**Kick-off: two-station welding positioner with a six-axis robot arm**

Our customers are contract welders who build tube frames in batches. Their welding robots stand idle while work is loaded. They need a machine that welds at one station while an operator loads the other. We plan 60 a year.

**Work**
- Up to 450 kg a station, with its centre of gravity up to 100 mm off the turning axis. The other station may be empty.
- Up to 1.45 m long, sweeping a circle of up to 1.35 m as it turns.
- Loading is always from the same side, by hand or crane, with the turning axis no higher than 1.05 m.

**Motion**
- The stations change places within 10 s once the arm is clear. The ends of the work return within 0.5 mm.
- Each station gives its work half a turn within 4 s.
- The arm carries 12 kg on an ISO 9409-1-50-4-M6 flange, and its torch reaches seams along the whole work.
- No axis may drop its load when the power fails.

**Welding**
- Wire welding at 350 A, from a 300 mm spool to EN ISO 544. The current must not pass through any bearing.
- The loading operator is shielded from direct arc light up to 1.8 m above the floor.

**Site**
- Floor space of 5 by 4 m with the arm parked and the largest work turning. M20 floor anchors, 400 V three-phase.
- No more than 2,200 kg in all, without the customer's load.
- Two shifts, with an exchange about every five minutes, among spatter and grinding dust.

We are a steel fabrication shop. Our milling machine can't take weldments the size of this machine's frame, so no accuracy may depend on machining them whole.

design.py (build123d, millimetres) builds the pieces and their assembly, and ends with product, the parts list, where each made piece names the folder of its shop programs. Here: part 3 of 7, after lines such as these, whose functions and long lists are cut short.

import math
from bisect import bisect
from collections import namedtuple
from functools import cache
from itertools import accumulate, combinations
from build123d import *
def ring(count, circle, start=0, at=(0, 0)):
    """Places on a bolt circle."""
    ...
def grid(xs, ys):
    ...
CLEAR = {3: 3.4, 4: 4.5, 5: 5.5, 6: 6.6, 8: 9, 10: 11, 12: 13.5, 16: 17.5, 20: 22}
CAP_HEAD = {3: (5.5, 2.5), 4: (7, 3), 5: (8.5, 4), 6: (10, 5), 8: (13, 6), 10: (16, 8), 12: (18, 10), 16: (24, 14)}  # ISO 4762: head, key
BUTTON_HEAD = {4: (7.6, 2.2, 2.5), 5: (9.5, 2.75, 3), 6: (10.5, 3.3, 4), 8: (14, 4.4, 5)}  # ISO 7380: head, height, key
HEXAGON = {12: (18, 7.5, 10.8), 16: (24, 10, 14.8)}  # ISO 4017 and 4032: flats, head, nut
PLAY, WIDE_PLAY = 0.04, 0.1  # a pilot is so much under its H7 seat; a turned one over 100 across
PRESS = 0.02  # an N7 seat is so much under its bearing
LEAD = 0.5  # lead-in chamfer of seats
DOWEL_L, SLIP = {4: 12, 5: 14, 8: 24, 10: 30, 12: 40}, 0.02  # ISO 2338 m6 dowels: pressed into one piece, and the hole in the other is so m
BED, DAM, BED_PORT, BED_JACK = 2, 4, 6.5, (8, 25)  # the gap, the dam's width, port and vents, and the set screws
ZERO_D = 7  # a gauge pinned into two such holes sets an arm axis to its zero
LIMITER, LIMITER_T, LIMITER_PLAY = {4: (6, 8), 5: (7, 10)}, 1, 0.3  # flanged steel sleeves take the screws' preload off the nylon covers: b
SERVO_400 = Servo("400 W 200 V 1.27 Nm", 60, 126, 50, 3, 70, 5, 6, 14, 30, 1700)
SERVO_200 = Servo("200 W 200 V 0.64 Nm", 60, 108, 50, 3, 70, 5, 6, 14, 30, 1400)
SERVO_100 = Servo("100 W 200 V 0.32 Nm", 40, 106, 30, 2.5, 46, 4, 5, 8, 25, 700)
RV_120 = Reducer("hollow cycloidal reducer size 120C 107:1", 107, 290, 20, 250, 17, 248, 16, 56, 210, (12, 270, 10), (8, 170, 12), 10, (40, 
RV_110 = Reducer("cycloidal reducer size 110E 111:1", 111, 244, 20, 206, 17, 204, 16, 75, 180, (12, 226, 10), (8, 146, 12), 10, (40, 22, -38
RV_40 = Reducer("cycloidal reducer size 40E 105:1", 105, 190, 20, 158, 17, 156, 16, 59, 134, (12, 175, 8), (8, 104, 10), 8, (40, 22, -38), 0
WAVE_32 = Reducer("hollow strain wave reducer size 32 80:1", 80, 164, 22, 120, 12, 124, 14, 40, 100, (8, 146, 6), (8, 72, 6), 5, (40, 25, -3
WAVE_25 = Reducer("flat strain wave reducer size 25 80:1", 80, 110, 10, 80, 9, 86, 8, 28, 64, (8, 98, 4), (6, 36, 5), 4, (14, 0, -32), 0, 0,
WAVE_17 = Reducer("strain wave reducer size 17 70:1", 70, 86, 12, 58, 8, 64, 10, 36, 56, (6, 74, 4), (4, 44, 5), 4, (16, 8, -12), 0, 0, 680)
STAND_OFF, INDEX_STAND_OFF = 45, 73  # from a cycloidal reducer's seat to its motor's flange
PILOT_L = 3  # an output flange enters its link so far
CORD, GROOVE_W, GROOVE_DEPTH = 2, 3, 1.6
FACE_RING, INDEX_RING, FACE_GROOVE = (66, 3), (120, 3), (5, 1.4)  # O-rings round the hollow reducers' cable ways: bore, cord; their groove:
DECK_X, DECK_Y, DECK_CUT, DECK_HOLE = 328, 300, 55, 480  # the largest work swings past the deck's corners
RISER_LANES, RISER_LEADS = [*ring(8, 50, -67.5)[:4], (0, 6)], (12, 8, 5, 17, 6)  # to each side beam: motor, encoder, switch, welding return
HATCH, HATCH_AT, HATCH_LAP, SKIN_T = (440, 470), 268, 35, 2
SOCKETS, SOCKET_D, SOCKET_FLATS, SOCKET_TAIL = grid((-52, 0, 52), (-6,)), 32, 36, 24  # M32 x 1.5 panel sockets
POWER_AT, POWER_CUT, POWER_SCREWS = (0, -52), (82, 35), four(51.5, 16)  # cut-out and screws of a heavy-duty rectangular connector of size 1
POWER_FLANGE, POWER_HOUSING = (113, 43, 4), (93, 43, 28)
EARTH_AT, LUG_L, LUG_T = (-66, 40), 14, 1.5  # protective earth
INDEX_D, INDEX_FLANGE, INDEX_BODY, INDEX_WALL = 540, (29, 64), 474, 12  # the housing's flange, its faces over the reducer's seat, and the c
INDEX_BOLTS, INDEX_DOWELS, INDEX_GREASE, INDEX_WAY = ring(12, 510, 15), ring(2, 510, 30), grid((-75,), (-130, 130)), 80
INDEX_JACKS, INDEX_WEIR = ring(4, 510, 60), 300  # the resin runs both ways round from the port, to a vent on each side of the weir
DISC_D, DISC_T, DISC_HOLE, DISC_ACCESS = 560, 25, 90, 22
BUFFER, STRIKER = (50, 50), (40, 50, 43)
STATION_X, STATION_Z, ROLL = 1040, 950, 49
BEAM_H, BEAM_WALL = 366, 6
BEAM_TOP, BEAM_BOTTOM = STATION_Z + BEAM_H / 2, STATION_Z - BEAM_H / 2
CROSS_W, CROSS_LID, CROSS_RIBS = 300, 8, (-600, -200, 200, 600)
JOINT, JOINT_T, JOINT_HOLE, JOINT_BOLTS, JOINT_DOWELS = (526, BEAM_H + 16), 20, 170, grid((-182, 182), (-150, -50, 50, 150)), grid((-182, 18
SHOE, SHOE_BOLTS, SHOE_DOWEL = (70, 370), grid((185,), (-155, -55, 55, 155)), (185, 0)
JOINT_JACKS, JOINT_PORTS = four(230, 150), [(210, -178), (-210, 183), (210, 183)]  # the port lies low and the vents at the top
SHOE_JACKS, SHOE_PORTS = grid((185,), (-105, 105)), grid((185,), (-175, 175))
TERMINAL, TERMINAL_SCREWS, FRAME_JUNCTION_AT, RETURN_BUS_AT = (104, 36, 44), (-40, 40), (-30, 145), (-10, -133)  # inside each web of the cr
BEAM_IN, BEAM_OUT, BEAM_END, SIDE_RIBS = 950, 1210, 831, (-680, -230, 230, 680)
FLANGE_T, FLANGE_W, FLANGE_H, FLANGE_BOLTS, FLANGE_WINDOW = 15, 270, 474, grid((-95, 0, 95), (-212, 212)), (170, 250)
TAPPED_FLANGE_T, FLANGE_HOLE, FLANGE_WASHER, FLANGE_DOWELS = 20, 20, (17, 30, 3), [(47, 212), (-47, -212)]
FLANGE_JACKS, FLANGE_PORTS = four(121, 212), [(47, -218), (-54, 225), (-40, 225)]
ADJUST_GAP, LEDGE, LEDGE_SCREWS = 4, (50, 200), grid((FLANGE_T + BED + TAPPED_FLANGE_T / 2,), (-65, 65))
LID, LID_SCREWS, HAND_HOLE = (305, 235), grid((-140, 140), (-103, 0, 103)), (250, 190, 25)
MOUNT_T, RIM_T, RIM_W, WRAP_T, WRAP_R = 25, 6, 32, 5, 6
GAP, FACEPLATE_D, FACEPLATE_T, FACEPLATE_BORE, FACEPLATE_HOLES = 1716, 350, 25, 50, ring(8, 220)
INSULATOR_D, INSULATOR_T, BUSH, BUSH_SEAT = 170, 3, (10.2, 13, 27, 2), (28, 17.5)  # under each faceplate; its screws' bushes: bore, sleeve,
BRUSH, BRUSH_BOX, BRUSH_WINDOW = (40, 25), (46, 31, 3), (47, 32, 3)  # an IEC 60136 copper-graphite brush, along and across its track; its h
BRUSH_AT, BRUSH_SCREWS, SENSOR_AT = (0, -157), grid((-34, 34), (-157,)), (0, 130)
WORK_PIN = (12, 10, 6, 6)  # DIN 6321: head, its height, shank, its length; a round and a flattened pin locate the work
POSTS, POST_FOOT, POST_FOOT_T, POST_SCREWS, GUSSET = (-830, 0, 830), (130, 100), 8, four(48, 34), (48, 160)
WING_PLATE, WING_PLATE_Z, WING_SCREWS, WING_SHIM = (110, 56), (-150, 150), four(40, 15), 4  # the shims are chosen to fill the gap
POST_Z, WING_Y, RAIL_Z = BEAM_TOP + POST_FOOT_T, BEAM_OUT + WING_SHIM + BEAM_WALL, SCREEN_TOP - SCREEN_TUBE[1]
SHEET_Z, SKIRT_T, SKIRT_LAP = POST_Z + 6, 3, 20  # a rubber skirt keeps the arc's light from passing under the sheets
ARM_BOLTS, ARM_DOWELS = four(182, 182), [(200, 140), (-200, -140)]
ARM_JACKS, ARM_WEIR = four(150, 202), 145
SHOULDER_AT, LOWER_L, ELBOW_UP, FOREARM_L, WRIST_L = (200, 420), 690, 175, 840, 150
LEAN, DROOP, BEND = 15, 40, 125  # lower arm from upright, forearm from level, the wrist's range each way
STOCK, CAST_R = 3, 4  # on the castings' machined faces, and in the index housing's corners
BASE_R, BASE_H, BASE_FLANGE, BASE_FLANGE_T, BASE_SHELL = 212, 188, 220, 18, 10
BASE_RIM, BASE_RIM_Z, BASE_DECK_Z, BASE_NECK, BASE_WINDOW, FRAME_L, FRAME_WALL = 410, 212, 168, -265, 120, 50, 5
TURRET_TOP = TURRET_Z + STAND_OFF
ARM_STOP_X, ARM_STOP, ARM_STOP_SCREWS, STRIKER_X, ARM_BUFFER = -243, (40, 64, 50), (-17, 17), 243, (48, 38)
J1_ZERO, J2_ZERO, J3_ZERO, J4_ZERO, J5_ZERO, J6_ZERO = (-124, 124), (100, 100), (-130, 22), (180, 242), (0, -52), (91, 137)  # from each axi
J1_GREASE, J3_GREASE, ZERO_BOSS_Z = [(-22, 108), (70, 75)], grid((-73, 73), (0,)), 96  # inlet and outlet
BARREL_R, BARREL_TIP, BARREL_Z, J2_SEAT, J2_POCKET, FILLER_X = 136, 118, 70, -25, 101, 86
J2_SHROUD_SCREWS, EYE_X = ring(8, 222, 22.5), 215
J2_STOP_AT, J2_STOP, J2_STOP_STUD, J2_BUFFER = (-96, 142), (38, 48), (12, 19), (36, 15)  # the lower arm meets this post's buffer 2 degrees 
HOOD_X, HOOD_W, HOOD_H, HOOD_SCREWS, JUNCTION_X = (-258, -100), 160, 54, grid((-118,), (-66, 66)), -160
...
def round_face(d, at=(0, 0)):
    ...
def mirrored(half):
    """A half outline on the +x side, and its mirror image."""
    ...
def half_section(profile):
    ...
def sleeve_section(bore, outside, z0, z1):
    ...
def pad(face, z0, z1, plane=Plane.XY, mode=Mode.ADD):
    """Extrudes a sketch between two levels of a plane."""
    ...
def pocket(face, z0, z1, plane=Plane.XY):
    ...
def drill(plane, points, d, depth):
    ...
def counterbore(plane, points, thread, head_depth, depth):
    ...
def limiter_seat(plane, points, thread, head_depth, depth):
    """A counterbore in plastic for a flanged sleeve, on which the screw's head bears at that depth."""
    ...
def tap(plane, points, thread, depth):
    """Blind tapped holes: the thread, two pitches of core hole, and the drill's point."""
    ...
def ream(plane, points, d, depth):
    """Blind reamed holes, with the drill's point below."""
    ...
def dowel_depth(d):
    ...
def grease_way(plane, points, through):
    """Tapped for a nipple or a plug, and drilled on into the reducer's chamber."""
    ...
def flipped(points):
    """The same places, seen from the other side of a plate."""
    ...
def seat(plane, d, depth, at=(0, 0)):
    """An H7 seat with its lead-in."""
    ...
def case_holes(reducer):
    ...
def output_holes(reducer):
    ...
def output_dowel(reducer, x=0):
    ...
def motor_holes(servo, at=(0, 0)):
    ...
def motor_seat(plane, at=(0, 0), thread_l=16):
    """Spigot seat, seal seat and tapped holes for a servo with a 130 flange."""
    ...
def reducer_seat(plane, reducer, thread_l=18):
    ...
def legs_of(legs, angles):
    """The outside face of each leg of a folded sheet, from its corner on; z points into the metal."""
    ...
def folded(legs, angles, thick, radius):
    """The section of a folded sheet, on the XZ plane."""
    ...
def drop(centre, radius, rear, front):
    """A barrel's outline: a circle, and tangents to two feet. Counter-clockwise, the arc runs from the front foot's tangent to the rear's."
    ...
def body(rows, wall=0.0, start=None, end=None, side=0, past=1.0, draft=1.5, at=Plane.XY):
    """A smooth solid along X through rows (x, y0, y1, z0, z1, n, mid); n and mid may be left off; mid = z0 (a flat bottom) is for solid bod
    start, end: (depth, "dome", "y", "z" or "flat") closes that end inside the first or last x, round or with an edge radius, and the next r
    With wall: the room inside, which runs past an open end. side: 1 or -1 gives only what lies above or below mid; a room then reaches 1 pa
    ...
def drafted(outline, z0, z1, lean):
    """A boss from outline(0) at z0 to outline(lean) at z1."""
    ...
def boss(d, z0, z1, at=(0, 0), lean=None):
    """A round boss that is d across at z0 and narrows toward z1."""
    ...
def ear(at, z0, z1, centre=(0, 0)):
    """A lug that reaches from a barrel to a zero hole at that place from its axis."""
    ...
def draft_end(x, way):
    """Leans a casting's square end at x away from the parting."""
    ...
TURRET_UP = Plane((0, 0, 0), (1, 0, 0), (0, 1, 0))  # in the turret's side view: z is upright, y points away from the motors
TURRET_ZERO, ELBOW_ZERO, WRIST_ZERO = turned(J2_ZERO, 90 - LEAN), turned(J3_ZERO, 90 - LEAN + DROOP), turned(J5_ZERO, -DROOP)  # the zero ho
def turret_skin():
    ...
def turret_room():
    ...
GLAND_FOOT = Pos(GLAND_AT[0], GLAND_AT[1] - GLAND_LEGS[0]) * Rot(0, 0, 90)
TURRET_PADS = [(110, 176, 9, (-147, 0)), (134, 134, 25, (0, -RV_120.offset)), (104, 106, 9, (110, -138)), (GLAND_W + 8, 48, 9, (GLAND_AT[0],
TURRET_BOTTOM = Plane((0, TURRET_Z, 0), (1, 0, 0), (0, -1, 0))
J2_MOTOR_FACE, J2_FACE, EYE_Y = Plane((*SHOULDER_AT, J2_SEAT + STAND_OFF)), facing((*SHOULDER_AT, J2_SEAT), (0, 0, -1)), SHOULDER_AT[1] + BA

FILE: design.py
def make_turret():
    skin, room, top = turret_skin(), turret_room(), TURRET_UP.offset(TURRET_TOP)
    bottom, motor, far = TURRET_BOTTOM, J2_MOTOR_FACE, J2_FACE
    with BuildPart() as turret:
        add(skin)
        add(room, mode=Mode.SUBTRACT)
        pocket(oblong(600, 600), 0, 10, bottom)
        reducer_seat(bottom, RV_120)
        drill(bottom, [(0, 0)], RV_120.hollow, 60)
        pocket(round_face(FACE_RING[0] + 2 * FACE_GROOVE[0]) - round_face(FACE_RING[0]), -RV_120.spigot_l - 1 - FACE_GROOVE[1], 0, bottom)
        tap(bottom, [(STRIKER_X, 0)], 16, 26)
        for flat in TURRET_PADS:
            pocket(oblong(*flat), 0, 8, top)
        motor_seat(top, (0, -RV_120.offset))
        tap(top, [(x, -z) for x, z in STAND_SCREWS], 8, 15)
        tap(top, HOOD_SCREWS + grid((JUNCTION_X,), (-45, 45)), 5, 10)
        tap(top, [TURRET_EARTH, *(tuple((GLAND_FOOT * Pos(*p)).position)[:2] for p in GLAND_SCREWS)], 6, 12)
        drill(top.offset(8), [TURRET_EYE], 26, 8)  # spot face
        tap(top, [TURRET_EYE], 8, 10)
        drill(top.offset(8), [J2_STOP_AT], J2_STOP[0] + 4, 8)  # spot face
        drill(top, [J2_STOP_AT], J2_STOP_STUD[0], 26)
        drill(top.offset(8), J1_GREASE, 20, 8)  # spot faces
        grease_way(top, J1_GREASE, STAND_OFF - RV_120.spigot_l)
        drill(top.offset(8), [J1_ZERO], ZERO_D, 40)
        pocket(oblong(60, 60, at=(EYE_X, 0)), EYE_Y, EYE_Y + 7, TURRET_UP)
        tap(TURRET_UP.offset(EYE_Y), [(EYE_X, 0)], 12, 24)
        pocket(round_face(RV_110.flange + 2), 0, STOCK + 1, far)
        reducer_seat(far, RV_110)
        pocket(round_face(2 * J2_POCKET - 6), 0, STOCK + 1, motor)
        motor_seat(motor)
        drill(motor, [(FILLER_X, 0)], 10, STAND_OFF - RV_110.spigot_l)
        grease_way(motor, [(-FILLER_X, 0)], STAND_OFF - RV_110.spigot_l)
        drill(motor, [TURRET_ZERO], ZERO_D, STAND_OFF)
        pocket(round_face(2 * BARREL_TIP + 4, SHOULDER_AT), BARREL_Z, BARREL_Z + STOCK + 1)
        tap(Plane((*SHOULDER_AT, BARREL_Z)), J2_SHROUD_SCREWS, 5, 11)
    return turret.part


def make_shoulder_stop():
    with BuildPart() as post:
        revolve(half_section(SHOULDER_STOP), Axis.Z)
        tap(level(J2_STOP[1]), [(0, 0)], 8, 12)
        drill(radial(0, J2_STOP[0] / 2, 16), [(0, 0)], 8.2, J2_STOP[0])  # for a tommy bar
    return post.part


def make_shoulder_shroud():
    with BuildPart() as shroud:
        pad(round_face(2 * BARREL_TIP - 1), 0, SKIN_T)
        pocket(octagon(67, 67, 36), 0, SKIN_T)
        drill(level(SKIN_T), mirrored([(FILLER_X, 0)]), 18, SKIN_T)
        drill(level(SKIN_T), J2_SHROUD_SCREWS, CLEAR[5], SKIN_T)
    return shroud.part


def make_harness_hood():
    plan = lambda k: shape([(HOOD_X[1] + 2 * k, k - HOOD_W / 2), (HOOD_X[1] + 2 * k, HOOD_W / 2 - k), (HOOD_X[0] + k, HOOD_W / 2 - k), (HOOD_X[0] + k, k - HOOD_W / 2)])
    tail = lambda k: (face := plan(k)).fillet_2d(HOOD_W / 2 - 2 - k, face.vertices().sort_by(Axis.X)[:2])
    with BuildPart() as hood:
        pad(tail(0), 0, HOOD_H)
        fillet([e for e in hood.edges().group_by(Axis.Z)[-1] if e.center().X < HOOD_X[1] - 1], 4)
        pocket(tail(3), 0, HOOD_H - 3)
        for x, y in HOOD_SCREWS:
            pad(oblong(16, 20, 3, (x, y + math.copysign(2, y))), 0, HOOD_H - 2)
        limiter_seat(level(HOOD_H), HOOD_SCREWS, 5, HOOD_H - HOOD_GRIP, HOOD_H)
    return hood.part


def make_gland_bracket():
    """Takes the pull of the harness off the junction's plugs."""
    upright = legs_of(GLAND_LEGS, (90,))[1]
    with BuildPart() as bracket:
        extrude(folded(GLAND_LEGS, (90,), GLAND_PLATE_T, GLAND_PLATE_T), GLAND_W / 2, dir=(0, 1, 0), both=True)
        drill(level(GLAND_PLATE_T), GLAND_SCREWS, CLEAR[6], GLAND_PLATE_T)
        drill(upright.offset(GLAND_PLATE_T), [(GLAND_H, 0)], GLAND_D + 0.4, GLAND_PLATE_T)
    return bracket.part


GUIDE_WAY = (math.cos(math.radians(GUIDE_ANGLE)), math.sin(math.radians(GUIDE_ANGLE)))
STAND_PLACE = Plane((0, TURRET_TOP, STAND_Z[0]), (0, 0, 1), (0, 1, 0))  # the stand's foot lies along x, its width along y


def make_spool_stand():
    upright = legs_of(STAND_LEGS, (90,))[1]
    on_upright = lambda points: [(y - TURRET_TOP, x) for x, y in points]
    ear = lambda along, across: (SPOOL_AT[0] + along * GUIDE_WAY[0] - across * GUIDE_WAY[1], SPOOL_AT[1] + along * GUIDE_WAY[1] + across * GUIDE_WAY[0])
    with BuildPart() as stand:
        extrude(Pos(0, 80, 0) * folded(STAND_LEGS, (90,), STAND_T, STAND_R), 76, dir=(0, 1, 0))
        pad(shape(on_upright([(80, 345), (156, 345), (172, 362), (172, 546), (112, 546), ear(86, -58), ear(116, -30), ear(116, 30), (22, 452), (52, 410), (52, 372)])), 0, STAND_T, upright)
        drill(level(STAND_T), [(z - STAND_Z[0], x) for x, z in STAND_SCREWS], CLEAR[8], STAND_T)
        drill(upright.offset(STAND_T), on_upright([SPOOL_AT]), CLEAR[12], STAND_T)
        drill(upright.offset(STAND_T), on_upright([ear(along, 0) for along in GUIDE_SCREWS]), 6, STAND_T)
    return stand.part


def make_spool_spindle():
    with BuildPart() as spindle:
        revolve(half_section(SPINDLE), Axis.Z)
        tap(under(0), [(0, 0)], 12, 26)
        tap(level(SPINDLE_L), [(0, 0)], 12, 26)
    return spindle.part


def make_brake_washer():
    """Slides on the spindle's tip, carries the felt and guides the spring."""
    with BuildPart() as washer:
        revolve(half_section(BRAKE_WASHER), Axis.Z)
    return washer.part


def make_spool_spring():
    with BuildPart() as spring:
        revolve(sleeve_section(SPRING_D - 2 * SPRING_WIRE, SPRING_D, 0, SPRING_FITTED), Axis.Z)
    return spring.part


def make_guide_arm():
    with BuildPart() as arm:
        pad(oblong(GUIDE_L - 30, 30, 6, (GUIDE_L / 2 + 30, 0)), 0, GUIDE_T)
        drill(level(GUIDE_T), grid(GUIDE_SCREWS, (0,)), CLEAR[6], GUIDE_T)
        drill(level(GUIDE_T), [(GUIDE_L, 0)], CLEAR[8], GUIDE_T)
    return arm.part


LOWER_HUBS, LOWER_ZEROS = ((0, RV_110), (LOWER_L, RV_40)), [J2_ZERO, (LOWER_L + J3_ZERO[0], J3_ZERO[1])]


@cache
def lower_arm_skin():
    loft = body(LOWER_ROWS, side=1, **LOWER_ENDS)
    with BuildPart() as skin:
        add(loft)
        for x, reducer in LOWER_HUBS:
            add(boss(reducer.output + 21, -STOCK, LOWER_H + STOCK, (x, 0), 2))
        for at in LOWER_ZEROS:
            add(boss(26, 40, ZERO_BOSS_Z, at))
    return skin.part


@cache
def lower_arm_room():
    hollow = body(LOWER_ROWS, LOWER_WALL, side=1, **LOWER_ENDS)
    with BuildPart() as room:
        add(hollow)
        for x in LOWER_RIBS:
            add(drafted(lambda k: oblong(9 - 2 * k, 300, at=(x, 0)), LOWER_H, 42, 1.5), mode=Mode.SUBTRACT)
        for at in LOWER_SCREWS:
            add(boss(20, LOWER_H, -2 * STOCK, at), mode=Mode.SUBTRACT)
        for x, reducer in LOWER_HUBS:
            add(boss(reducer.output + 18, LOWER_H, HUB_UNDER - STOCK, (x, 0)), mode=Mode.SUBTRACT)
        pocket(oblong(1200, 400, at=(LOWER_L / 2, 0)), -2 * STOCK, LOWER_WALL)
        for (x, _), d in zip(LOWER_HUBS, LOWER_WINDOWS):
            pad(round_face(d, (x, 0)), -2 * STOCK, LOWER_WALL)
        for x in CORE_PRINTS:
            pad(oblong(*CORE_PRINT, (x, 0)), -2 * STOCK, LOWER_WALL)
    return room.part


def make_lower_arm():
    skin, room = lower_arm_skin(), lower_arm_room()
    with BuildPart() as arm:
        add(skin)
        add(room, mode=Mode.SUBTRACT)
        pocket(oblong(1200, 400, at=(LOWER_L / 2, 0)), -2 * STOCK, 0)
        pocket(oblong(1200, 400, at=(LOWER_L / 2, 0)), LOWER_H, LOWER_H + 2 * STOCK)
        for x, reducer in LOWER_HUBS:
            holes = [(x + u, v) for u, v in output_holes(reducer)]
            seat(level(LOWER_H), reducer.output, PILOT_L, (x, 0))
            drill(level(LOWER_H), holes, CLEAR[reducer.holes[2]], LOWER_H - HUB_UNDER)
            drill(level(LOWER_H), [(x, 0)], CLEAR[6], LOWER_H - HUB_UNDER + 2 * STOCK)  # holds the casting on the mill
            drill(level(HUB_UNDER), holes, 2 * reducer.holes[2] + 2, STOCK + 1)  # spot faces
            drill(level(LOWER_H), output_dowel(reducer, x), reducer.dowel + SLIP, LOWER_H - HUB_UNDER + 2 * STOCK)
        ream(level(ZERO_BOSS_Z), LOWER_ZEROS, ZERO_D, 10)
        tap(under(0), flipped(LOWER_SCREWS), 5, 11)
        drill(under(0), flipped([(x + u, y + v) for x, y in DRESS_CLAMPS for u, v in DRESS_CLAMP_SCREWS]), 6, LOWER_WALL + 1)
    return arm.part


def hub_cover(x0, x1):
    """Shuts one end of the lower arm, and comes off with the harness in place."""
    with BuildPart() as cover:
        with BuildSketch() as outline:
            with BuildLine():
                hub = ThreePointArc((0, 128), (-128, 0), (30, -124))
                tip = ThreePointArc((660, -75), (790, 20), (690, 120))
                FilletPolyline(hub @ 1, (90, -94), (170, -56), (400, -32), (585, -30), tip @ 0, radius=100)
                FilletPolyline(tip @ 1, (560, 126), (400, 126), (170, 123), hub @ 0, radius=100)
            make_face()
            add(oblong(x1 - x0, 400, at=((x0 + x1) / 2, 0)), mode=Mode.INTERSECT)
            fillet([v for v in outline.vertices() if round(v.X) in (x0, x1)], 8)
        extrude(amount=SKIN_T)
        drill(level(SKIN_T), [p for p in LOWER_SCREWS if x0 < p[0] < x1], CLEAR[5], SKIN_T)
    return cover.part


def make_lower_arm_cover():
    return hub_cover(*HUB_COVERS[0])


def make_elbow_hub_cover():
    return hub_cover(*HUB_COVERS[1])


def box_rows(x0, x1, y=0):
    return [(x, y - BOX_H / 2, y + BOX_H / 2, -BOX_W / 2, BOX_W / 2, BOX_N, 0) for x in (x0, (x0 + x1) / 2, x1)]


@cache
def elbow_skin():
    ends = BOX_X[0] - STOCK - 1, BOX_X[1] + STOCK + 1
    box = body(box_rows(*ends, ELBOW_UP))
    outline = lambda k: drop((0, 0), ELBOW_R - k, (176 - 2 * k, ELBOW_UP - 62), (-36 + k, ELBOW_UP - 52))
    with BuildPart() as skin:
        add(box)
        draft_end(ends[0], -1)
        draft_end(ends[1], 1)
        add(boss(2 * ELBOW_R - 1, 0, ELBOW_Z + STOCK, lean=ELBOW_R - ELBOW_TIP))
        for z in (12, -10):
            add(drafted(outline, 0, z, 1))
        add(drafted(lambda k: drop((0, 0), RV_40.flange / 2 + 10 - k, (84 - k, ELBOW_UP - 62), (k - 34, ELBOW_UP - 62)), 0, J3_SEAT - STOCK, 2))
        for z in (J3_SEAT + 1, 14):
            add(ear(ELBOW_ZERO, 0, z))
        add(boss(RV_40.spigot - 2 * STOCK, J3_SEAT - STOCK, J3_SEAT + RV_40.spigot_l + 1 - STOCK), mode=Mode.SUBTRACT)
        add(boss(2 * J3_POCKET + 8, ELBOW_Z + STOCK + 1, J3_SEAT + STAND_OFF + STOCK, lean=2), mode=Mode.SUBTRACT)
        add(drafted(lambda k: oblong(84 - 2 * k, 100 - 2 * k, 12 - k, (128, ELBOW_UP)), BOX_W / 2 + 1, BOX_W / 2 - 3, 3), mode=Mode.SUBTRACT)
    return skin.part


@cache
def elbow_room():
    with BuildPart() as room:
        pad(oblong(BOX_H - 22, BOX_W - 16, 40, (ELBOW_UP + 3, 0)), BOX_X[0] - 45, BOX_X[1] - BOX_FRONT, Plane.YZ)
        pad(round_face(WAVE_32.spigot - 2 * STOCK, (ELBOW_UP, 0)), BOX_X[1] - BOX_FRONT, BOX_X[1] + 45, Plane.YZ)
    return room.part


BOX_FACES = facing((BOX_X[1], ELBOW_UP, 0), (1, 0, 0)), facing((BOX_X[0], ELBOW_UP, 0), (-1, 0, 0)), Plane((WINDOW_X, ELBOW_UP, WINDOW_Z))
HARNESS_SIDE = Plane((WINDOW_X, ELBOW_UP, -WINDOW_Z), (1, 0, 0), (0, 0, -1))
WINDOW_PAD = (WINDOW[0] + 2 * WINDOW_LAP + 4, WINDOW[1] + 2 * WINDOW_LAP + 4, 9)
BRACKET_FACE = Plane((BRACKET_AT[0], ELBOW_UP + BRACKET_AT[1] + 10 - BRACKET_FLAT[1] / 2, -BRACKET_Z), (1, 0, 0), (0, 0, -1))


def make_elbow_housing():
    skin, room, (front, rear, side) = elbow_skin(), elbow_room(), BOX_FACES
    motor, far = level(J3_SEAT + STAND_OFF), under(J3_SEAT)
    with BuildPart() as elbow:
        add(skin)
        add(room, mode=Mode.SUBTRACT)
        pocket(round_face(RV_40.flange + 8), 0, 60, far)
        reducer_seat(far, RV_40, 22)
        pocket(round_face(2 * J3_POCKET), 0, STOCK + 1, motor)
        motor_seat(motor, thread_l=20)
        grease_way(motor, J3_GREASE, STAND_OFF - RV_40.spigot_l)
        drill(far, flipped([ELBOW_ZERO]), ZERO_D, 60)
        ream(facing((J4_ZERO[0], ELBOW_UP + BOX_H / 2 + 1, 0), (0, 1, 0)), [(0, 0)], ZERO_D, 11)
        pocket(oblong(400, 220, at=(0, ELBOW_STEP - 110)), ELBOW_Z, ELBOW_Z + 2 * STOCK)
        tap(level(ELBOW_Z), J3_SHROUD_SCREWS, 5, 11)
        for wall in (side, HARNESS_SIDE):
            pocket(oblong(*WINDOW_PAD), 0, STOCK, wall)
            pocket(oblong(*WINDOW, 12), -12, 0, wall)
            drill(wall, WINDOW_SCREWS, 4, 14)
        drill(facing((ELBOW_EYE_X, ELBOW_UP + BOX_H / 2 + 1, 0), (0, 1, 0)), [(0, 0)], 8, 12)  # for a hose eye
        pocket(oblong(*BRACKET_FLAT), 0, STOCK, BRACKET_FACE)
        drill(BRACKET_FACE, [(y, x - BRACKET_FLAT[1] / 2 + 10) for x, y in BRACKET_SCREWS], 6, 20)
        pocket(oblong(220, 220), 0, 2 * STOCK, front)
        seat(front, WAVE_32.spigot, BOX_FRONT)
        tap(front, case_holes(WAVE_32), WAVE_32.case[2], 16)
        pocket(oblong(2 * (ELBOW_UP - ELBOW_STEP), 220), 0, 40, rear)
        tap(rear, BOX_SCREWS, 5, 12)
    return elbow.part


def make_elbow_shroud():
    with BuildPart() as shroud:
        pad(round_face(2 * ELBOW_TIP - 10), 0, SKIN_T)
        pocket(oblong(300, 50, at=(0, ELBOW_STEP + 22)), 0, SKIN_T)
        pocket(octagon(67, 67, 36), 0, SKIN_T)
        drill(level(SKIN_T), J3_GREASE, 16, SKIN_T)
        drill(level(SKIN_T), J3_SHROUD_SCREWS, CLEAR[5], SKIN_T)
    return shroud.part


def make_elbow_cover():
    with BuildPart() as cover:
        pad(oblong(WINDOW[0] + 2 * WINDOW_LAP, WINDOW[1] + 2 * WINDOW_LAP, 8), 0, SKIN_T)
        drill(level(SKIN_T), WINDOW_SCREWS, CLEAR[4], SKIN_T)
        drill(level(SKIN_T), [GROMMET_AT], GROMMET_HOLE, SKIN_T)
    return cover.part


def make_harness_plate():
    """Carries the harness's gland; the plugs pass the window behind it."""
    with BuildPart() as plate:
        pad(oblong(WINDOW[0] + 2 * WINDOW_LAP, WINDOW[1] + 2 * WINDOW_LAP, 8), 0, GLAND_PLATE_T)
        drill(level(GLAND_PLATE_T), WINDOW_SCREWS, CLEAR[4], GLAND_PLATE_T)
        drill(level(GLAND_PLATE_T), flipped([HARNESS_AT]), GLAND_D + 0.4, GLAND_PLATE_T)
    return plate.part


def make_hose_bracket():
    """Carries the wire feeder and its hoses clear of the lower arm."""
    upright = legs_of(BRACKET_LEGS, (90,))[1]
    with BuildPart() as bracket:
        extrude(folded(BRACKET_LEGS, (90,), BRACKET_T, BRACKET_T), BRACKET_W / 2, dir=(0, 1, 0), both=True)
        drill(level(BRACKET_T), BRACKET_SCREWS, CLEAR[6], BRACKET_T)
        drill(upright.offset(BRACKET_T), [(FEEDER_AT + x, y) for x, y in FEEDER_SCREWS], CLEAR[6], BRACKET_T)
    return bracket.part

def make_belt_plate():
    """Carries the forearm's motor and the tail bearing of its hollow shaft; z points to the rear."""
    face = level(J4_PLATE_T)
    with BuildPart() as plate:
        pad(oblong(BOX_H - 2, BOX_W - 2, 28), 0, J4_PLATE_T)
        seat(face, 37 - PRESS, 7)  # bearing 6805
        drill(face, [(0, 0)], 33, J4_PLATE_T)
        for wide, places in ((SERVO_400.spigot + 0.4, [(0, -J4_OFFSET)]), (J4_SLOT, motor_holes(SERVO_400, (0, -J4_OFFSET)))):
            with BuildSketch():
                with Locations(*places):
                    SlotCenterToCenter(2 * J4_SLIDE, wide, rotation=90)
            extrude(amount=J4_PLATE_T, mode=Mode.SUBTRACT)
        drill(face, [J4_SOCKET], SOCKET_D + 0.4, J4_PLATE_T)
        drill(face, BOX_SCREWS, CLEAR[5], J4_PLATE_T)
        drill(face, CAP_SCREWS + BRIDGE_SCREWS, 4, J4_PLATE_T)
        drill(face, [J4_EARTH], 6, J4_PLATE_T)
    return plate.part


def make_nut_bar():
    """Lies behind the forearm motor's flange, so that its screws are worked from the belt's side alone."""
    side, holes = SERVO_400.frame / 2, motor_holes(SERVO_400)[::3]
    corner = servo_outline(SERVO_400).vertices().group_by(Axis.X)[-1].sort_by(Axis.Y)[-1].Y + 0.3
    half = [(side + 0.3, corner), (19, corner + side - 18.7), (19, side), (side - 2, side), (side + 4.5, side - 6.5)]
    with BuildPart() as bar:
        pad(shape([*half, *((x, -y) for x, y in half[::-1])]), 0, NUT_BAR_T)
        drill(level(NUT_BAR_T), holes, SERVO_400.screw, NUT_BAR_T)
    return bar.part


def make_elbow_cap():
    rows, ends = box_rows(CAP_X, BOX_X[0] - J4_PLATE_T), dict(start=(16, "flat"), draft=0)
    outside, room = body(rows, **ends), body(rows, CAP_WALL, **ends)
    with BuildPart() as cap:
        add(outside)
        add(room, mode=Mode.SUBTRACT)
        for y, z in CAP_SCREWS:
            pad(round_face(12, (y, z)), CAP_X + 1.5, rows[-1][0], Plane.YZ)
        limiter_seat(facing((CAP_X - 1, 0, 0), (-1, 0, 0)), CAP_SCREWS, 4, rows[-1][0] - CAP_X + 1 - CAP_GRIP, 60)
    return cap.part


def make_hollow_shaft():
    with BuildPart() as shaft:
        revolve(sleeve_section(J4_BORE, WAVE_32.sleeve[1], *J4_SHAFT), Axis.Z)
        for z in J4_FLATS:
            pocket(oblong(FLAT_L, 20), -FLAT_DEPTH, 1, radial(0, WAVE_32.sleeve[1] / 2, z))
    return shaft.part


def make_cable_sleeve():
    with BuildPart() as sleeve:
        revolve(sleeve_section(*CABLE_SLEEVE, J4_SLEEVE, HUB_X + SLEEVE_GRIP), Axis.Z)
    return sleeve.part


def make_sleeve_bridge():
    """The bearing of the cable sleeve's tail. Its throat is narrower than the sleeve and doesn't turn: the leads bend over its round mouth, and are tied to its saddle."""
    top, (throat, mouth), toward = level(BRIDGE_H), BRIDGE_THROAT, Rot(0, 0, J4_SOCKET_TURN)
    reach, sleeve_end = (J4_SOCKET_R + SADDLE[1]) / 2, BOX_X[0] - J4_PLATE_T - J4_SLEEVE
    with BuildPart() as bridge:
        pad(oblong(2 * BRIDGE_SCREWS[1][0] + 14, 30, 14), BRIDGE_H - BRIDGE_T, BRIDGE_H)
        pad(toward * oblong(SADDLE[0], reach, at=(0, reach / 2)), BRIDGE_H - BRIDGE_T, BRIDGE_H)
        pad(toward * oblong(*SADDLE, at=(0, J4_SOCKET_R / 2)), BRIDGE_H, SADDLE_H)
        fillet(bridge.edges().group_by(Axis.Z)[-1], 2)
        for at in BRIDGE_SCREWS:
            pad(round_face(10, at), 0, BRIDGE_H)
        drill(top, [(0, 0)], throat, BRIDGE_T)
        fillet([e for e in bridge.edges().filter_by(GeomType.CIRCLE) if abs(e.radius - throat / 2) < 0.01 and e.center().Z > sleeve_end], mouth)
        pocket(round_face(CABLE_SLEEVE[1] + 0.4), 0, sleeve_end + 0.5)
        limiter_seat(top, BRIDGE_SCREWS, 4, 0, BRIDGE_H)
    return bridge.part


def make_tube_hub():
    with BuildPart() as hub:
        revolve(half_section(TUBE_HUB), Axis.Z)
        drill(level(12), output_holes(WAVE_32), CLEAR[6], 12)
        for angle in TUBE_SCREWS:
            drill(radial(angle, TUBE_D / 2, TUBE_X[0] - HUB_X + TUBE_SCREW), [(0, 0)], 6, 18)
        for angle in TUBE_DOWELS:
            drill(radial(angle, TUBE_D / 2, TUBE_X[0] - HUB_X + TUBE_SCREW), [(0, 0)], 5, 18)
        drill(level(12), output_dowel(WAVE_32), WAVE_32.dowel + SLIP, 12)
        ream(radial(0, COLLAR_D / 2, J4_ZERO[1] - HUB_X), [(0, 0)], ZERO_D, 10)
    return hub.part


def make_forearm_tube():
    with BuildPart() as pipe:
        revolve(half_section(FOREARM_TUBE), Axis.Z)
        for angles, d in ((TUBE_SCREWS, CLEAR[6]), (TUBE_DOWELS, 5 + SLIP)):
            for angle, z in grid(angles, TUBE_RINGS):
                drill(radial(angle, TUBE_D / 2 + 1, z), [(0, 0)], d, TUBE_WALL + 3)
    return pipe.part


def make_fork_neck():
    with BuildPart() as neck:
        revolve(half_section(FORK_NECK), Axis.Z)
        drill(level(14), NECK_SCREWS, CLEAR[6], 14)
        for angle in TUBE_SCREWS:
            drill(radial(angle, TUBE_D / 2, NECK_L + TUBE_SCREW), [(0, 0)], 6, 18)
        for angle in TUBE_DOWELS:
            drill(radial(-angle, TUBE_D / 2, NECK_L + TUBE_SCREW), [(0, 0)], 5, 18)
        drill(level(14), [NECK_DOWEL], 5 + SLIP, 14)
        drill(radial(90, COLLAR_D / 2 + 1, POST_AT), [(0, 0)], 10, 24)  # for the hose post
    return neck.part


@cache
def fork_skin():
    loft = body(FORK_ROWS, end=(86, "z"))
    with BuildPart() as skin:
        add(loft)
        draft_end(FORK_ROWS[0][0], -1)
    return skin.part


@cache
def fork_room():
    with BuildPart() as room:
        pad(oblong(86, 80, 10, (-159, 0)), -95, 95)
        pad(round_face(TRUNNION_PILOT - 2 * STOCK), 0, 95)
        pad(round_face(WAVE_25.body - 2 * STOCK), -95, 0)
        pad(oblong(140, 2 * FORK_GAP, 22), -202, FORK_THROAT - 8, Plane.YZ)
        pad(round_face(NECK_PILOT - 2 * STOCK), FORK_X - 35, -200, Plane.YZ)
        pad(oblong(260, 2 * FORK_GAP, 12, (FORK_THROAT + 130, 0)), -120, 120, Plane.XZ)
        for angle in (-BEND, BEND):  # room for the tool flange
            pad(round_face(90), J6_SEAT, WRIST_L + 10, radial(angle, 0, 0))
    return room.part


def make_wrist_fork():
    skin, room, root = fork_skin(), fork_room(), facing((FORK_X, 0, 0), (-1, 0, 0))
    cheek = FORK_Z - FORK_GAP + 1
    with BuildPart() as fork:
        add(skin)
        add(room, mode=Mode.SUBTRACT)
        for side in (level(FORK_Z), under(-FORK_Z)):
            pocket(oblong(600, 300), 0, 10, side)
            drill(side, CHEEK_SCREWS[2:], 4, cheek)
            tap(side, CHEEK_SCREWS[:2], 4, 12)
        seat(level(FORK_Z), TRUNNION_PILOT, cheek)
        drill(level(FORK_Z), TRUNNION_SCREWS, 5, cheek)
        drill(level(FORK_Z), [J5_ZERO], ZERO_D, cheek)
        drill(level(FORK_Z), [(CLIP_AT[0] + CLIP_SCREW[0], CLIP_AT[1] + CLIP_SCREW[1])], 4, cheek)
        seat(under(-FORK_Z), WAVE_25.body, cheek)
        drill(under(-FORK_Z), case_holes(WAVE_25), WAVE_25.case[2], cheek)
        drill(under(-FORK_Z), [(J5_MOTOR_X + x, y) for x, y in J5_PLATE_SCREWS], 4, cheek + 1)
        pocket(oblong(200, 200), 0, 10, root)
        seat(root, NECK_PILOT, 19)
        drill(root, NECK_SCREWS, 6, 19)
        ream(root, [NECK_DOWEL], 5, dowel_depth(5))
    return fork.part


def make_tension_plate():
    """Carries the wrist's bend motor; its wide holes let the belt be drawn tight."""
    face = level(J5_PLATE_T)
    with BuildPart() as plate:
        pad(oblong(*J5_PLATE, 12), 0, J5_PLATE_T)
        drill(face, [(0, 0)], SERVO_200.spigot + 0.2, J5_PLATE_T)
        drill(face, motor_holes(SERVO_200), SERVO_200.screw, J5_PLATE_T)
        for at in J5_PLATE_SCREWS:
            pocket(oblong(9, CLEAR[4], CLEAR[4] / 2 - 0.01, at), 0, J5_PLATE_T)
    return plate.part


def make_cheek_cover():
    outside, room, inner = (body(CHEEK_ROWS, wall, side=1, draft=0, **CHEEK_ENDS) for wall in (0, CAP_WALL, CAP_WALL / 2))
    with BuildPart() as pillars:
        for at in CHEEK_SCREWS:
            pad(round_face(12, at), 0, 50)
        add(inner, mode=Mode.INTERSECT)
    with BuildPart() as cover:
        add(outside)
        add(room, mode=Mode.SUBTRACT)
        add(pillars.part)
        limiter_seat(level(50), CHEEK_SCREWS, 4, 50 - CHEEK_GRIP, 50)
    return cover.part


def make_trunnion():
    with BuildPart() as trunnion:
        revolve(half_section(TRUNNION), Axis.Z)
        drill(level(FORK_Z + 6), TRUNNION_SCREWS, CLEAR[5], 6)
    return trunnion.part


def make_trunnion_liner():
    """Turns with the wrist inside the trunnion, so that the leads touch nothing that moves against them."""
    bore, outside, top = J5_LINER
    with BuildPart() as liner:
        revolve(sleeve_section(bore, outside, WRIST_ROOM, top), Axis.Z)
        revolve(sleeve_section(outside, WRIST_WAY - 0.2, WRIST_ROOM, TRUNNION_BEARING[0] - 0.5), Axis.Z)
        for end, radius in ((0, 4), (-1, 1.5)):
            fillet([e for e in liner.edges().group_by(Axis.Z)[end] if abs(e.radius - bore / 2) < 0.1], radius)
    return liner.part


WRIST_UNDER = facing((*WRIST_LID_AT, 0), (0, -1, 0))


@cache
def wrist_skin():
    loft = body(WRIST_ROWS, start=(45, "dome"))
    with BuildPart() as skin:
        add(loft)
        draft_end(WRIST_ROWS[-1][0], 1)
        crest = WRIST_LID_AT[1] - STOCK - 1
        pocket(shape([(crest, 0), (crest + 1.5, 60), (crest - 20, 60), (crest - 20, -60), (crest + 1.5, -60)]), -100, 100, Plane.YZ)  # the lid's flat
    return skin.part


@cache
def wrist_room():
    with BuildPart() as room:
        pad(oblong(108, 108, 40, (-20, 0)), -WRIST_ROOM, WRIST_ROOM)
        fillet(room.edges().filter_by(Plane.XY), 12)
        pad(round_face(56), 0, WRIST_NOSE + 40, Plane.YZ)
        pad(round_face(42), 0, WRIST_Z + 30)
    return room.part


def make_wrist_housing():
    skin, room, nose = wrist_skin(), wrist_room(), Plane.YZ.offset(WRIST_NOSE)
    with BuildPart() as wrist:
        add(skin)
        add(room, mode=Mode.SUBTRACT)
        for side in (level(WRIST_Z), under(-WRIST_Z)):
            pocket(oblong(300, 200), 0, 10, side)
        seat(level(WRIST_Z), J5_SEAT, WRIST_Z - TRUNNION_BEARING[0])  # bearing 6907
        drill(level(WRIST_Z), [(0, 0)], WRIST_WAY, WRIST_Z + WRIST_ROOM + 2)
        pocket(oblong(200, 120), 0, 10, WRIST_UNDER)
        pocket(oblong(*WRIST_WINDOW), -18, 0, WRIST_UNDER)
        tap(WRIST_UNDER, WRIST_LID_SCREWS, 4, 7)
        seat(under(-WRIST_Z), WAVE_25.output, 2)
        drill(under(-WRIST_Z), output_holes(WAVE_25), CLEAR[5], 16)
        drill(under(-WRIST_Z), output_dowel(WAVE_25), WAVE_25.dowel + SLIP, 16)
        ream(level(WRIST_Z), [WRIST_ZERO], ZERO_D, 7)
        pocket(oblong(120, 120), 0, 10, nose)
        seat(nose, J6_PILOT, 6)
        tap(nose, case_holes(WAVE_17), WAVE_17.case[2], 11)
    return wrist.part


def make_wrist_lid():
    """The arm 6 motor is plugged in through the window behind it."""
    with BuildPart() as lid:
        pad(oblong(*WRIST_LID), 0, SKIN_T)
        drill(level(SKIN_T), WRIST_LID_SCREWS, CLEAR[4], SKIN_T)
    return lid.part


def make_flange_motor_plate():
    with BuildPart() as plate:
        revolve(half_section(J6_PLATE), Axis.Z)
        drill(level(J6_SEAT), case_holes(WAVE_17), CLEAR[4], J6_SEAT - WRIST_NOSE)
        drill(level(J6_SEAT), [(y, -x) for x, y in motor_holes(SERVO_100)], SERVO_100.screw, J6_SEAT - J6_MOTOR)
        ream(radial(0, WAVE_17.flange / 2, J6_ZERO[0]), [(0, 0)], ZERO_D, 8)
    return plate.part


def make_tool_flange():
    face = level(WRIST_L)
    with BuildPart() as flange:
        revolve(half_section(TOOL_FLANGE), Axis.Z)
        counterbore(face, output_holes(WAVE_17), 5, 7, WRIST_L - J6_OUT)
        tap(face, TOOL_SCREWS, 6, 11)
        ream(face, [TOOL_DOWEL], 6, 8)
        ream(under(J6_OUT), output_dowel(WAVE_17), WAVE_17.dowel + SLIP, dowel_depth(WAVE_17.dowel))
        ream(radial(0, TOOL_D / 2, J6_ZERO[1]), [(0, 0)], ZERO_D, 8)
    return flange.part


def make_head_mount():
    """Insulates the welding head from the arm: the screws from its two sides don't meet."""
    wide = MOUNT_BLOCK[0]
    with BuildPart() as mount:
        pad(oblong(wide, wide, 8), 0, MOUNT_L)
        for face, screws in ((level(MOUNT_L), TOOL_SCREWS), (under(0), SENSOR_SCREWS)):
            drill(face, screws, MOUNT_WASHER[1] + 1, MOUNT_SINK + MOUNT_WASHER[2])
            drill(face, screws, CLEAR[6], MOUNT_L)
        drill(level(MOUNT_L), [TOOL_DOWEL], 6 + SLIP, MOUNT_L)
        pad(round_face(TOOL_PILOT - PLAY), -4, 0)
        chamfer(mount.edges().sort_by(Axis.Z)[0], LEAD)
    return mount.part


# ---------------------------------------------------------------- bought: screws and small parts
def hexagon(flats):
    return shape(ring(6, flats / math.cos(math.pi / 6)))


@cache
def make_screw(standard, d, length):
    with BuildPart() as screw:
        shank = [(0, -length), (d / 2, -length, min(0.6, 0.12 * d))]
        if standard == "ISO4762":
            head, key = CAP_HEAD[d]
            revolve(half_section([*shank, (d / 2, 0), (head / 2, 0), (head / 2, d, 0.1 * d), (0, d)]), Axis.Z)
            pocket(hexagon(key), 0.45 * d, d)
        elif standard == "ISO7380":
            head, high, key = BUTTON_HEAD[d]
            revolve(half_section([*shank, (d / 2, 0), (head / 2, 0), (head / 2, 0.15 * high), (0.4 * head, 0.62 * high), (0.62 * key, high), (0, high)]), Axis.Z)
            pocket(hexagon(key), 0.4 * high, high)
        elif standard == "ISO10642":
            revolve(half_section([*shank, (d / 2, -0.62 * d), (1.12 * d, 0), (0, 0)]), Axis.Z)
            pocket(hexagon(d * 2 / 3), -0.36 * d, 0)
        elif standard == "ISO4017":
            revolve(half_section([*shank, (d / 2, 0), (0, 0)]), Axis.Z)
            pad(hexagon(HEXAGON[d][0]), 0, HEXAGON[d][1])
        else:
            revolve(half_section([*shank, (d / 2, 0), (0, 0)]), Axis.Z)
            pocket(hexagon(d / 2), -0.49 * d, 0)
    return screw.part


def make_nut(d, flats, high):
    with BuildPart() as nut:
        pad(hexagon(flats), 0, high)
        drill(level(high), [(0, 0)], d, high)
    return nut.part


def make_turned(profile):
    with BuildPart() as piece:
        revolve(half_section(profile), Axis.Z)
    return piece.part


def make_ring(bore, outside, z0, z1):
    with BuildPart() as piece:
        revolve(sleeve_section(bore, outside, z0, z1), Axis.Z)
    return piece.part


def make_limiter(thread, length):
    body, flange = LIMITER[thread]
    return make_turned([(CLEAR[thread] / 2, 0), (body / 2, 0, 0.3), (body / 2, length - LIMITER_T), (flange / 2, length - LIMITER_T), (flange / 2, length), (CLEAR[thread] / 2, length)])


@cache
def make_dowel(d, length):
    return make_turned([(0, 0), (d / 2, 0, 0.1 * d), (d / 2, length, 0.1 * d), (0, length)])


def make_diamond_pin(d, length):
    """Its upper half touches only on two lands, at +y and -y."""
    with BuildPart() as pin:
        add(make_dowel(d, length))
        pocket(round_face(2 * d) - round_face(0.8 * d), length / 2, length / 2 + 0.1 * d)  # the grinding wheel's run-out
        for side in (-1, 1):
            relief = [(d / 6, d / 2), (0.42 * d, 0), (d / 6, -d / 2), (d, -d / 2), (d, d / 2)]
            pocket(shape([(side * x, y) for x, y in relief]), length / 2, length)
    return pin.part


# rim and mouth: the joint's outlines, so far in. weir: where a strip of the dam starts inside the mouth, and its way out to the rim.
Bedding = namedtuple("Bedding", "rim mouth weir bolts hole dowels dowel jacks")
BEDDINGS = {
    "Index": Bedding(lambda k: round_face(INDEX_D - 2 * k), lambda k: round_face(DECK_HOLE + 2 * k), (0, INDEX_WEIR), INDEX_BOLTS, CLEAR[12], INDEX_DOWELS, 10, INDEX_JACKS),
    "Shoe": Bedding(lambda k: Pos((CROSS_W + SHOE[0]) / 2, 0) * octagon(SHOE[0] / 2 - k, SHOE[1] / 2 - k, 14 - k / 2), None, None, SHOE_BOLTS, CLEAR[16], [SHOE_DOWEL], 12, SHOE_JACKS),
    "Joint": Bedding(lambda k: oblong(JOINT[0] - 2 * k, JOINT[1] - 2 * k, 5), lambda k: round_face(JOINT_HOLE + 2 * k), (0, 90), JOINT_BOLTS, CLEAR[16], JOINT_DOWELS, 12, JOINT_JACKS),
    "Flange": Bedding(lambda k: oblong(FLANGE_W - 2 * k, FLANGE_H - 2 * ADJUST_GAP - 2 * k, 5), lambda k: oblong(FLANGE_WINDOW[0] + 2 * k, FLANGE_WINDOW[1] + 2 * k, 40 + k),
                      ((FLANGE_PORTS[1][0] + FLANGE_PORTS[2][0]) / 2, 90), FLANGE_BOLTS, FLANGE_HOLE, FLANGE_DOWELS, 10, FLANGE_JACKS),
    "Arm": Bedding(lambda k: oblong(2 * (BASE_FLANGE - k), 2 * (BASE_FLANGE - k), 38 - k), lambda k: round_face(BASE_RIM + 2 * k), (0, ARM_WEIR), ARM_BOLTS, CLEAR[16], ARM_DOWELS, 12, ARM_JACKS)}


def resin_room(joint):
    if not joint.mouth:
        return joint.rim(DAM)
    return joint.rim(DAM) - joint.mouth(DAM) - Pos(joint.weir[0], 0) * Rot(0, 0, joint.weir[1]) * oblong(400, DAM, at=(200, 0))


def make_dam(joint):
    """Foam strip round the rim and the cable way, as the joint squeezes it."""
    with BuildPart() as dam:
        pad(joint.rim(0) - joint.mouth(0) if joint.mouth else joint.rim(0), 0, BED)
        pocket(resin_room(joint), 0, BED)
    return dam.part


def make_bed(joint):
    with BuildPart() as bed:
        pad(resin_room(joint), 0, BED)
        for places, d in ((joint.bolts, joint.hole), (joint.dowels, joint.dowel + SLIP), (joint.jacks, BED_JACK[0] + 0.2)):
            drill(level(BED), places, d, BED)
    return bed.part


def make_skirt(start, end, notches):
    """A rubber strip along the beam's top, notched over the plates that stand on it."""
    with BuildPart() as skirt:
        pad(shape([(start, BEAM_TOP), (end, BEAM_TOP), (end, SHEET_Z + SKIRT_LAP), (start, SHEET_Z + SKIRT_LAP)]), 0, SKIRT_T)
        for middle, wide in notches:
            pocket(oblong(wide, 2 * POST_FOOT_T, at=(middle, BEAM_TOP)), 0, SKIRT_T)
    return skirt.part


def make_wing_skirt():
    """A rubber strip on the wing's post closes the slit beside the beam; notched over the beam's cover and the wing plates."""
    edge, wide = BEAM_OUT + 0.2, 34
    with BuildPart() as skirt:
        pad(oblong(wide, BEAM_H, at=(edge + wide / 2, STATION_Z)), 0, SKIRT_T)
        for z, deep, high in ((0, SKIN_T, LID[1]), *((z, WING_Y - BEAM_OUT + 5, WING_PLATE[1]) for z in WING_PLATE_Z)):
            pocket(oblong(2 * deep, high + 1, at=(edge, STATION_Z + z)), 0, SKIRT_T)
    return skirt.part


def make_terminal():
    with BuildPart() as block:
        pad(oblong(*TERMINAL[:2], 4), 0, TERMINAL[2])
        drill(under(0), grid(TERMINAL_SCREWS, (0,)), 5, 10)
    return block.part


def make_work_pin(flats=None):
    head, high, shank, long = WORK_PIN
    with BuildPart() as pin:
        revolve(half_section([(0, -long), (shank / 2, -long, LEAD), (shank / 2, 0), (head / 2, 0), (head / 2, high - 4), (head / 2 - 1.5, high), (0, high)]), Axis.Z)
        for way in (-1, 1) if flats else ():
            pocket(oblong(head, head, at=(0, way * (head + flats) / 2)), 0, high)
    return pin.part


def make_o_ring(spigot):
    with BuildPart() as piece:
        Torus(spigot / 2 - GROOVE_DEPTH + CORD / 2, CORD / 2)
    return piece.part


def make_face_ring(bore, cord):
    with BuildPart() as piece:
        Torus((bore + cord) / 2, cord / 2)
    return piece.part


def make_grommet(hole):
    outside = [(hole / 2 + 1.2, -2, 0.8), (hole / 2 + 1.2, 0), (hole / 2, 0), (hole / 2, SKIN_T), (hole / 2 + 1.2, SKIN_T), (hole / 2 + 1.2, SKIN_T + 2, 0.8)]
    return make_turned([(hole / 2 - 2, -2, LEAD), *outside, (hole / 2 - 2, SKIN_T + 2, LEAD)])


def make_cable_insert():
    """Grips each lead in the turning disc: it carries their weight, and they twist below it."""
    rim = DISC_HOLE / 2
    with BuildPart() as insert:
        revolve(half_section([(0, -3), (rim + 1.5, -3, 1), (rim + 1.5, 0), (rim + 0.5, 0), (rim + 0.5, DISC_T), (rim + 6, DISC_T), (rim + 6, DISC_T + 5, 1), (0, DISC_T + 5)]), Axis.Z)
        for (x, y), d in zip(RISER_LANES, RISER_LEADS):
            drill(level(DISC_T + 5), [(x, y), (-x, -y)], d, DISC_T + 8)
    return insert.part


def make_trunk_insert():
    with BuildPart() as insert:
        pad(round_face(RV_120.hollow + 1), 0, TRUNK_GRIP_T)
        for x, y, d in TRUNK:
            drill(level(TRUNK_GRIP_T), [(x, y)], d, TRUNK_GRIP_T)
    return insert.part


def make_eye_bolt(d, outside, bore, collar, high, shank):  # DIN 580
    with BuildPart() as eye:
        revolve(half_section([(0, -shank), (d / 2, -shank, 1), (d / 2, 0), (collar / 2, 0), (collar / 2, 0.3 * d), (0.35 * collar, 0.7 * d), (0, 0.7 * d)]), Axis.Z)
        with Locations(Pos(0, 0, high - outside / 2) * Rot(90, 0, 0)):
            Torus((outside + bore) / 4, (outside - bore) / 4)
    return eye.part


BUFFER_PROFILE = [(0, -12), (5, -12, 1), (5, 0), (BUFFER[0] / 2, 0), (BUFFER[0] / 2, BUFFER[1], 3), (0, BUFFER[1])]
SWITCH_PROFILE = [(0, -90), (4, -90), (4, -85), (6, -85), (6, 0, 0.5), (0, 0)]
SOCKET_PROFILE = [(0, -SOCKET_TAIL), (SOCKET_D / 2, -SOCKET_TAIL, 1), (SOCKET_D / 2, 0), (19, 0), (19, 3), (16, 3), (16, 12, 1), (13, 12), (13, 3), (0, 3)]
WRIST_PLUG = [(0, 3.5), (12.9, 3.5), (12.9, 12), (16, 12), (16, 4), (18, 4), (18, 26, 1), (14, 26), (14, 48), (11, WRIST_PLUG_L), (0, WRIST_PLUG_L)]
FILLER_PROFILE = [(2, -12), (5, -12, 1), (5, 0), (8, 0), (8, 56), (19, 56), (19, 66, 2), (13, 66), (13, 62), (6, 62), (4, 70), (2, 70)]
NIPPLE_PROFILE = [(0, -6), (4, -6, LEAD), (4, 0), (5, 0), (5, 3), (2.4, 4), (2.4, 7), (3.25, 8.5), (3.25, 10.5, 1), (0, 10.5)]
PLUG_PROFILE = [(0, -8), (4, -8, LEAD), (4, 0), (6, 0), (6, 4, LEAD), (2, 4), (2, 1), (0, 1)]
BUSH_PROFILE = [(BUSH[0] / 2, -7), (BUSH[1] / 2, -7), (BUSH[1] / 2, 0), (BUSH[2] / 2, 0), (BUSH[2] / 2, BUSH[3]), (BUSH[0] / 2, BUSH[3])]
ARM_BUFFER_PROFILE = [(8.25, 0), (13, 0), (13, 2), (ARM_BUFFER[0] / 2, 2, 2), (ARM_BUFFER[0] / 2, ARM_BUFFER[1] - 2, 2), (13, ARM_BUFFER[1] - 2), (13, ARM_BUFFER[1]), (8.25, ARM_BUFFER[1])]
BRUSH_FOOT, BRUSH_L = 17, BEAM_IN - GAP / 2 - FACEPLATE_T


def make_shoulder_buffer():
    wide, high = J2_BUFFER
    with BuildPart() as buffer:
        with BuildSketch(Plane.XZ):
            with BuildLine():
                foot = Polyline((0, high), (0, -10), (3.2, -10), (4, -9.2), (4, 0), (wide / 2, 0), (wide / 2, high - 6))
                TangentArc((0, high), foot @ 1, tangent=(1, 0))
            make_face()
        revolve(axis=Axis.Z)
    return buffer.part


def make_earth_lug():
    with BuildPart() as lug:
        pad(round_face(12), 0, LUG_T)
        pad(oblong(LUG_L, 6, at=(LUG_L / 2, 0)), 0, LUG_T)
        pad(round_face(6, (LUG_L, 0)), 0, 10)
        drill(level(LUG_T), [(0, 0)], 6.4, LUG_T)
    return lug.part


def make_power_socket():
    with BuildPart() as socket:  # drawn without its locking levers
        pad(oblong(*POWER_FLANGE[:2], 4), 0, POWER_FLANGE[2])
        pad(oblong(*POWER_HOUSING[:2], 4), 0, POWER_HOUSING[2])
        pocket(oblong(*POWER_CUT, 2), POWER_HOUSING[2] / 2, POWER_HOUSING[2])
        pad(oblong(POWER_CUT[0] - 4, POWER_CUT[1] - 1, 2), -SOCKET_TAIL, 0)
        drill(level(POWER_FLANGE[2]), POWER_SCREWS, CLEAR[4], POWER_FLANGE[2])
    return socket.part


def make_harness_clamp():
    """One half; the split lies at z = 0."""
    long, wide, high = DRESS_CLAMP
    with BuildPart() as clamp:
        pad(oblong(long, wide, 4), 0, high)
        for y, d in ((DRESS_EYE_Y, SLEEVE_D), (-DRESS_EYE_Y, HOSE_D)):
            pocket(round_face(d, (y, 0)), -long, long, Plane.YZ)
        drill(level(high), DRESS_CLAMP_SCREWS, CLEAR[6], high)
    return clamp.part


def make_harness_gland():
    """Holds the sleeve, and grips and seals each lead in rubber; drawn as one body"""
    with BuildPart() as gland:
        revolve(half_section([(0, -GLAND_TAIL), (GLAND_D / 2, -GLAND_TAIL, 1), (GLAND_D / 2, 0), (GLAND_FLATS / 2 - 1, 0), (GLAND_FLATS / 2 - 1, GLAND_L, 2), (SLEEVE_D / 2, GLAND_L, 1),
                              (SLEEVE_D / 2, GLAND_GRIP), (0, GLAND_GRIP)]), Axis.Z)
        pad(hexagon(GLAND_FLATS), 0, GLAND_GRIP)
        for lanes, d in zip((HARNESS_LANES[:-1], HARNESS_LANES[-1:]), HARNESS_HOLES):
            drill(level(GLAND_GRIP), lanes, d, GLAND_GRIP + GLAND_TAIL)
    return gland.part

def make_hose_eye(high, thread, stud):
    """Its way lies along x; drawn without its hinge and swivel"""
    bore, outside, wide = HOSE_EYE
    with BuildPart() as eye:
        pad(round_face(outside, (0, high)), -wide / 2, wide / 2, Plane.YZ)
        revolve(half_section([(0, -stud), (thread / 2, -stud, 0.8), (thread / 2, 0), (thread, 0), (thread, high - bore / 2 - 2.5), (0, high - bore / 2 - 2.5)]), Axis.Z)
        pocket(round_face(bore, (0, high)), -wide, wide, Plane.YZ)
        fillet([e for e in eye.edges().filter_by(GeomType.CIRCLE) if abs(e.radius - bore / 2) < 0.01], 2)
    return eye.part


def make_cable_tie():
    wide, thick, reach = TIE
    low = BRIDGE_H - BRIDGE_T
    with BuildPart() as tie:
        pad(oblong(SADDLE[0] + 2 * thick, reach - low + 2 * thick, thick, (0, (reach + low) / 2)), -wide / 2, wide / 2, Plane.XZ)
        pocket(oblong(SADDLE[0], reach - low, at=(0, (reach + low) / 2)), -wide, wide, Plane.XZ)
    return tie.part


def make_wrist_insert():
    with BuildPart() as insert:
        pad(round_face(J5_LINER[0] + 0.6), *J5_GRIP)
        for x, d in J5_LEADS:
            drill(level(J5_GRIP[1]), [(x, 0)], d, J5_GRIP[1] - J5_GRIP[0])
    return insert.part


def make_lead_clip():
    with BuildPart() as clip:
        pad(oblong(10, 22, 2, (0, 5)), 0, 4)
        pad(oblong(10, 12, 2), 0, COIL_ZS[0] - FORK_Z + 6)
        for z, (_, d) in zip(COIL_ZS, J5_LEADS):
            pocket(round_face(d, (0, z - FORK_Z)), -6, 6, Plane.YZ)
        drill(level(4), [CLIP_SCREW], CLEAR[4], 4)
    return clip.part


def make_brush_holder():
    with BuildPart() as holder:
        pad(oblong(*BRUSH_BOX), -36, BRUSH_L - 12)
        pocket(oblong(BRUSH[0] + 0.2, BRUSH[1] + 0.2), BRUSH_FOOT, BRUSH_L)
        pad(round_face(12), -48, -36)  # the cable's stud
        pad(oblong(86, 36, 10), -MOUNT_T - 8, -MOUNT_T)
        drill(level(-MOUNT_T), [(x, 0) for x, _ in BRUSH_SCREWS], CLEAR[6], 8)
    return holder.part


def make_brush():
    with BuildPart() as brush:
        pad(oblong(*BRUSH), BRUSH_FOOT, BRUSH_L)
        chamfer(brush.edges().group_by(Axis.Z)[-1].filter_by(Axis.Y), LEAD)
    return brush.part
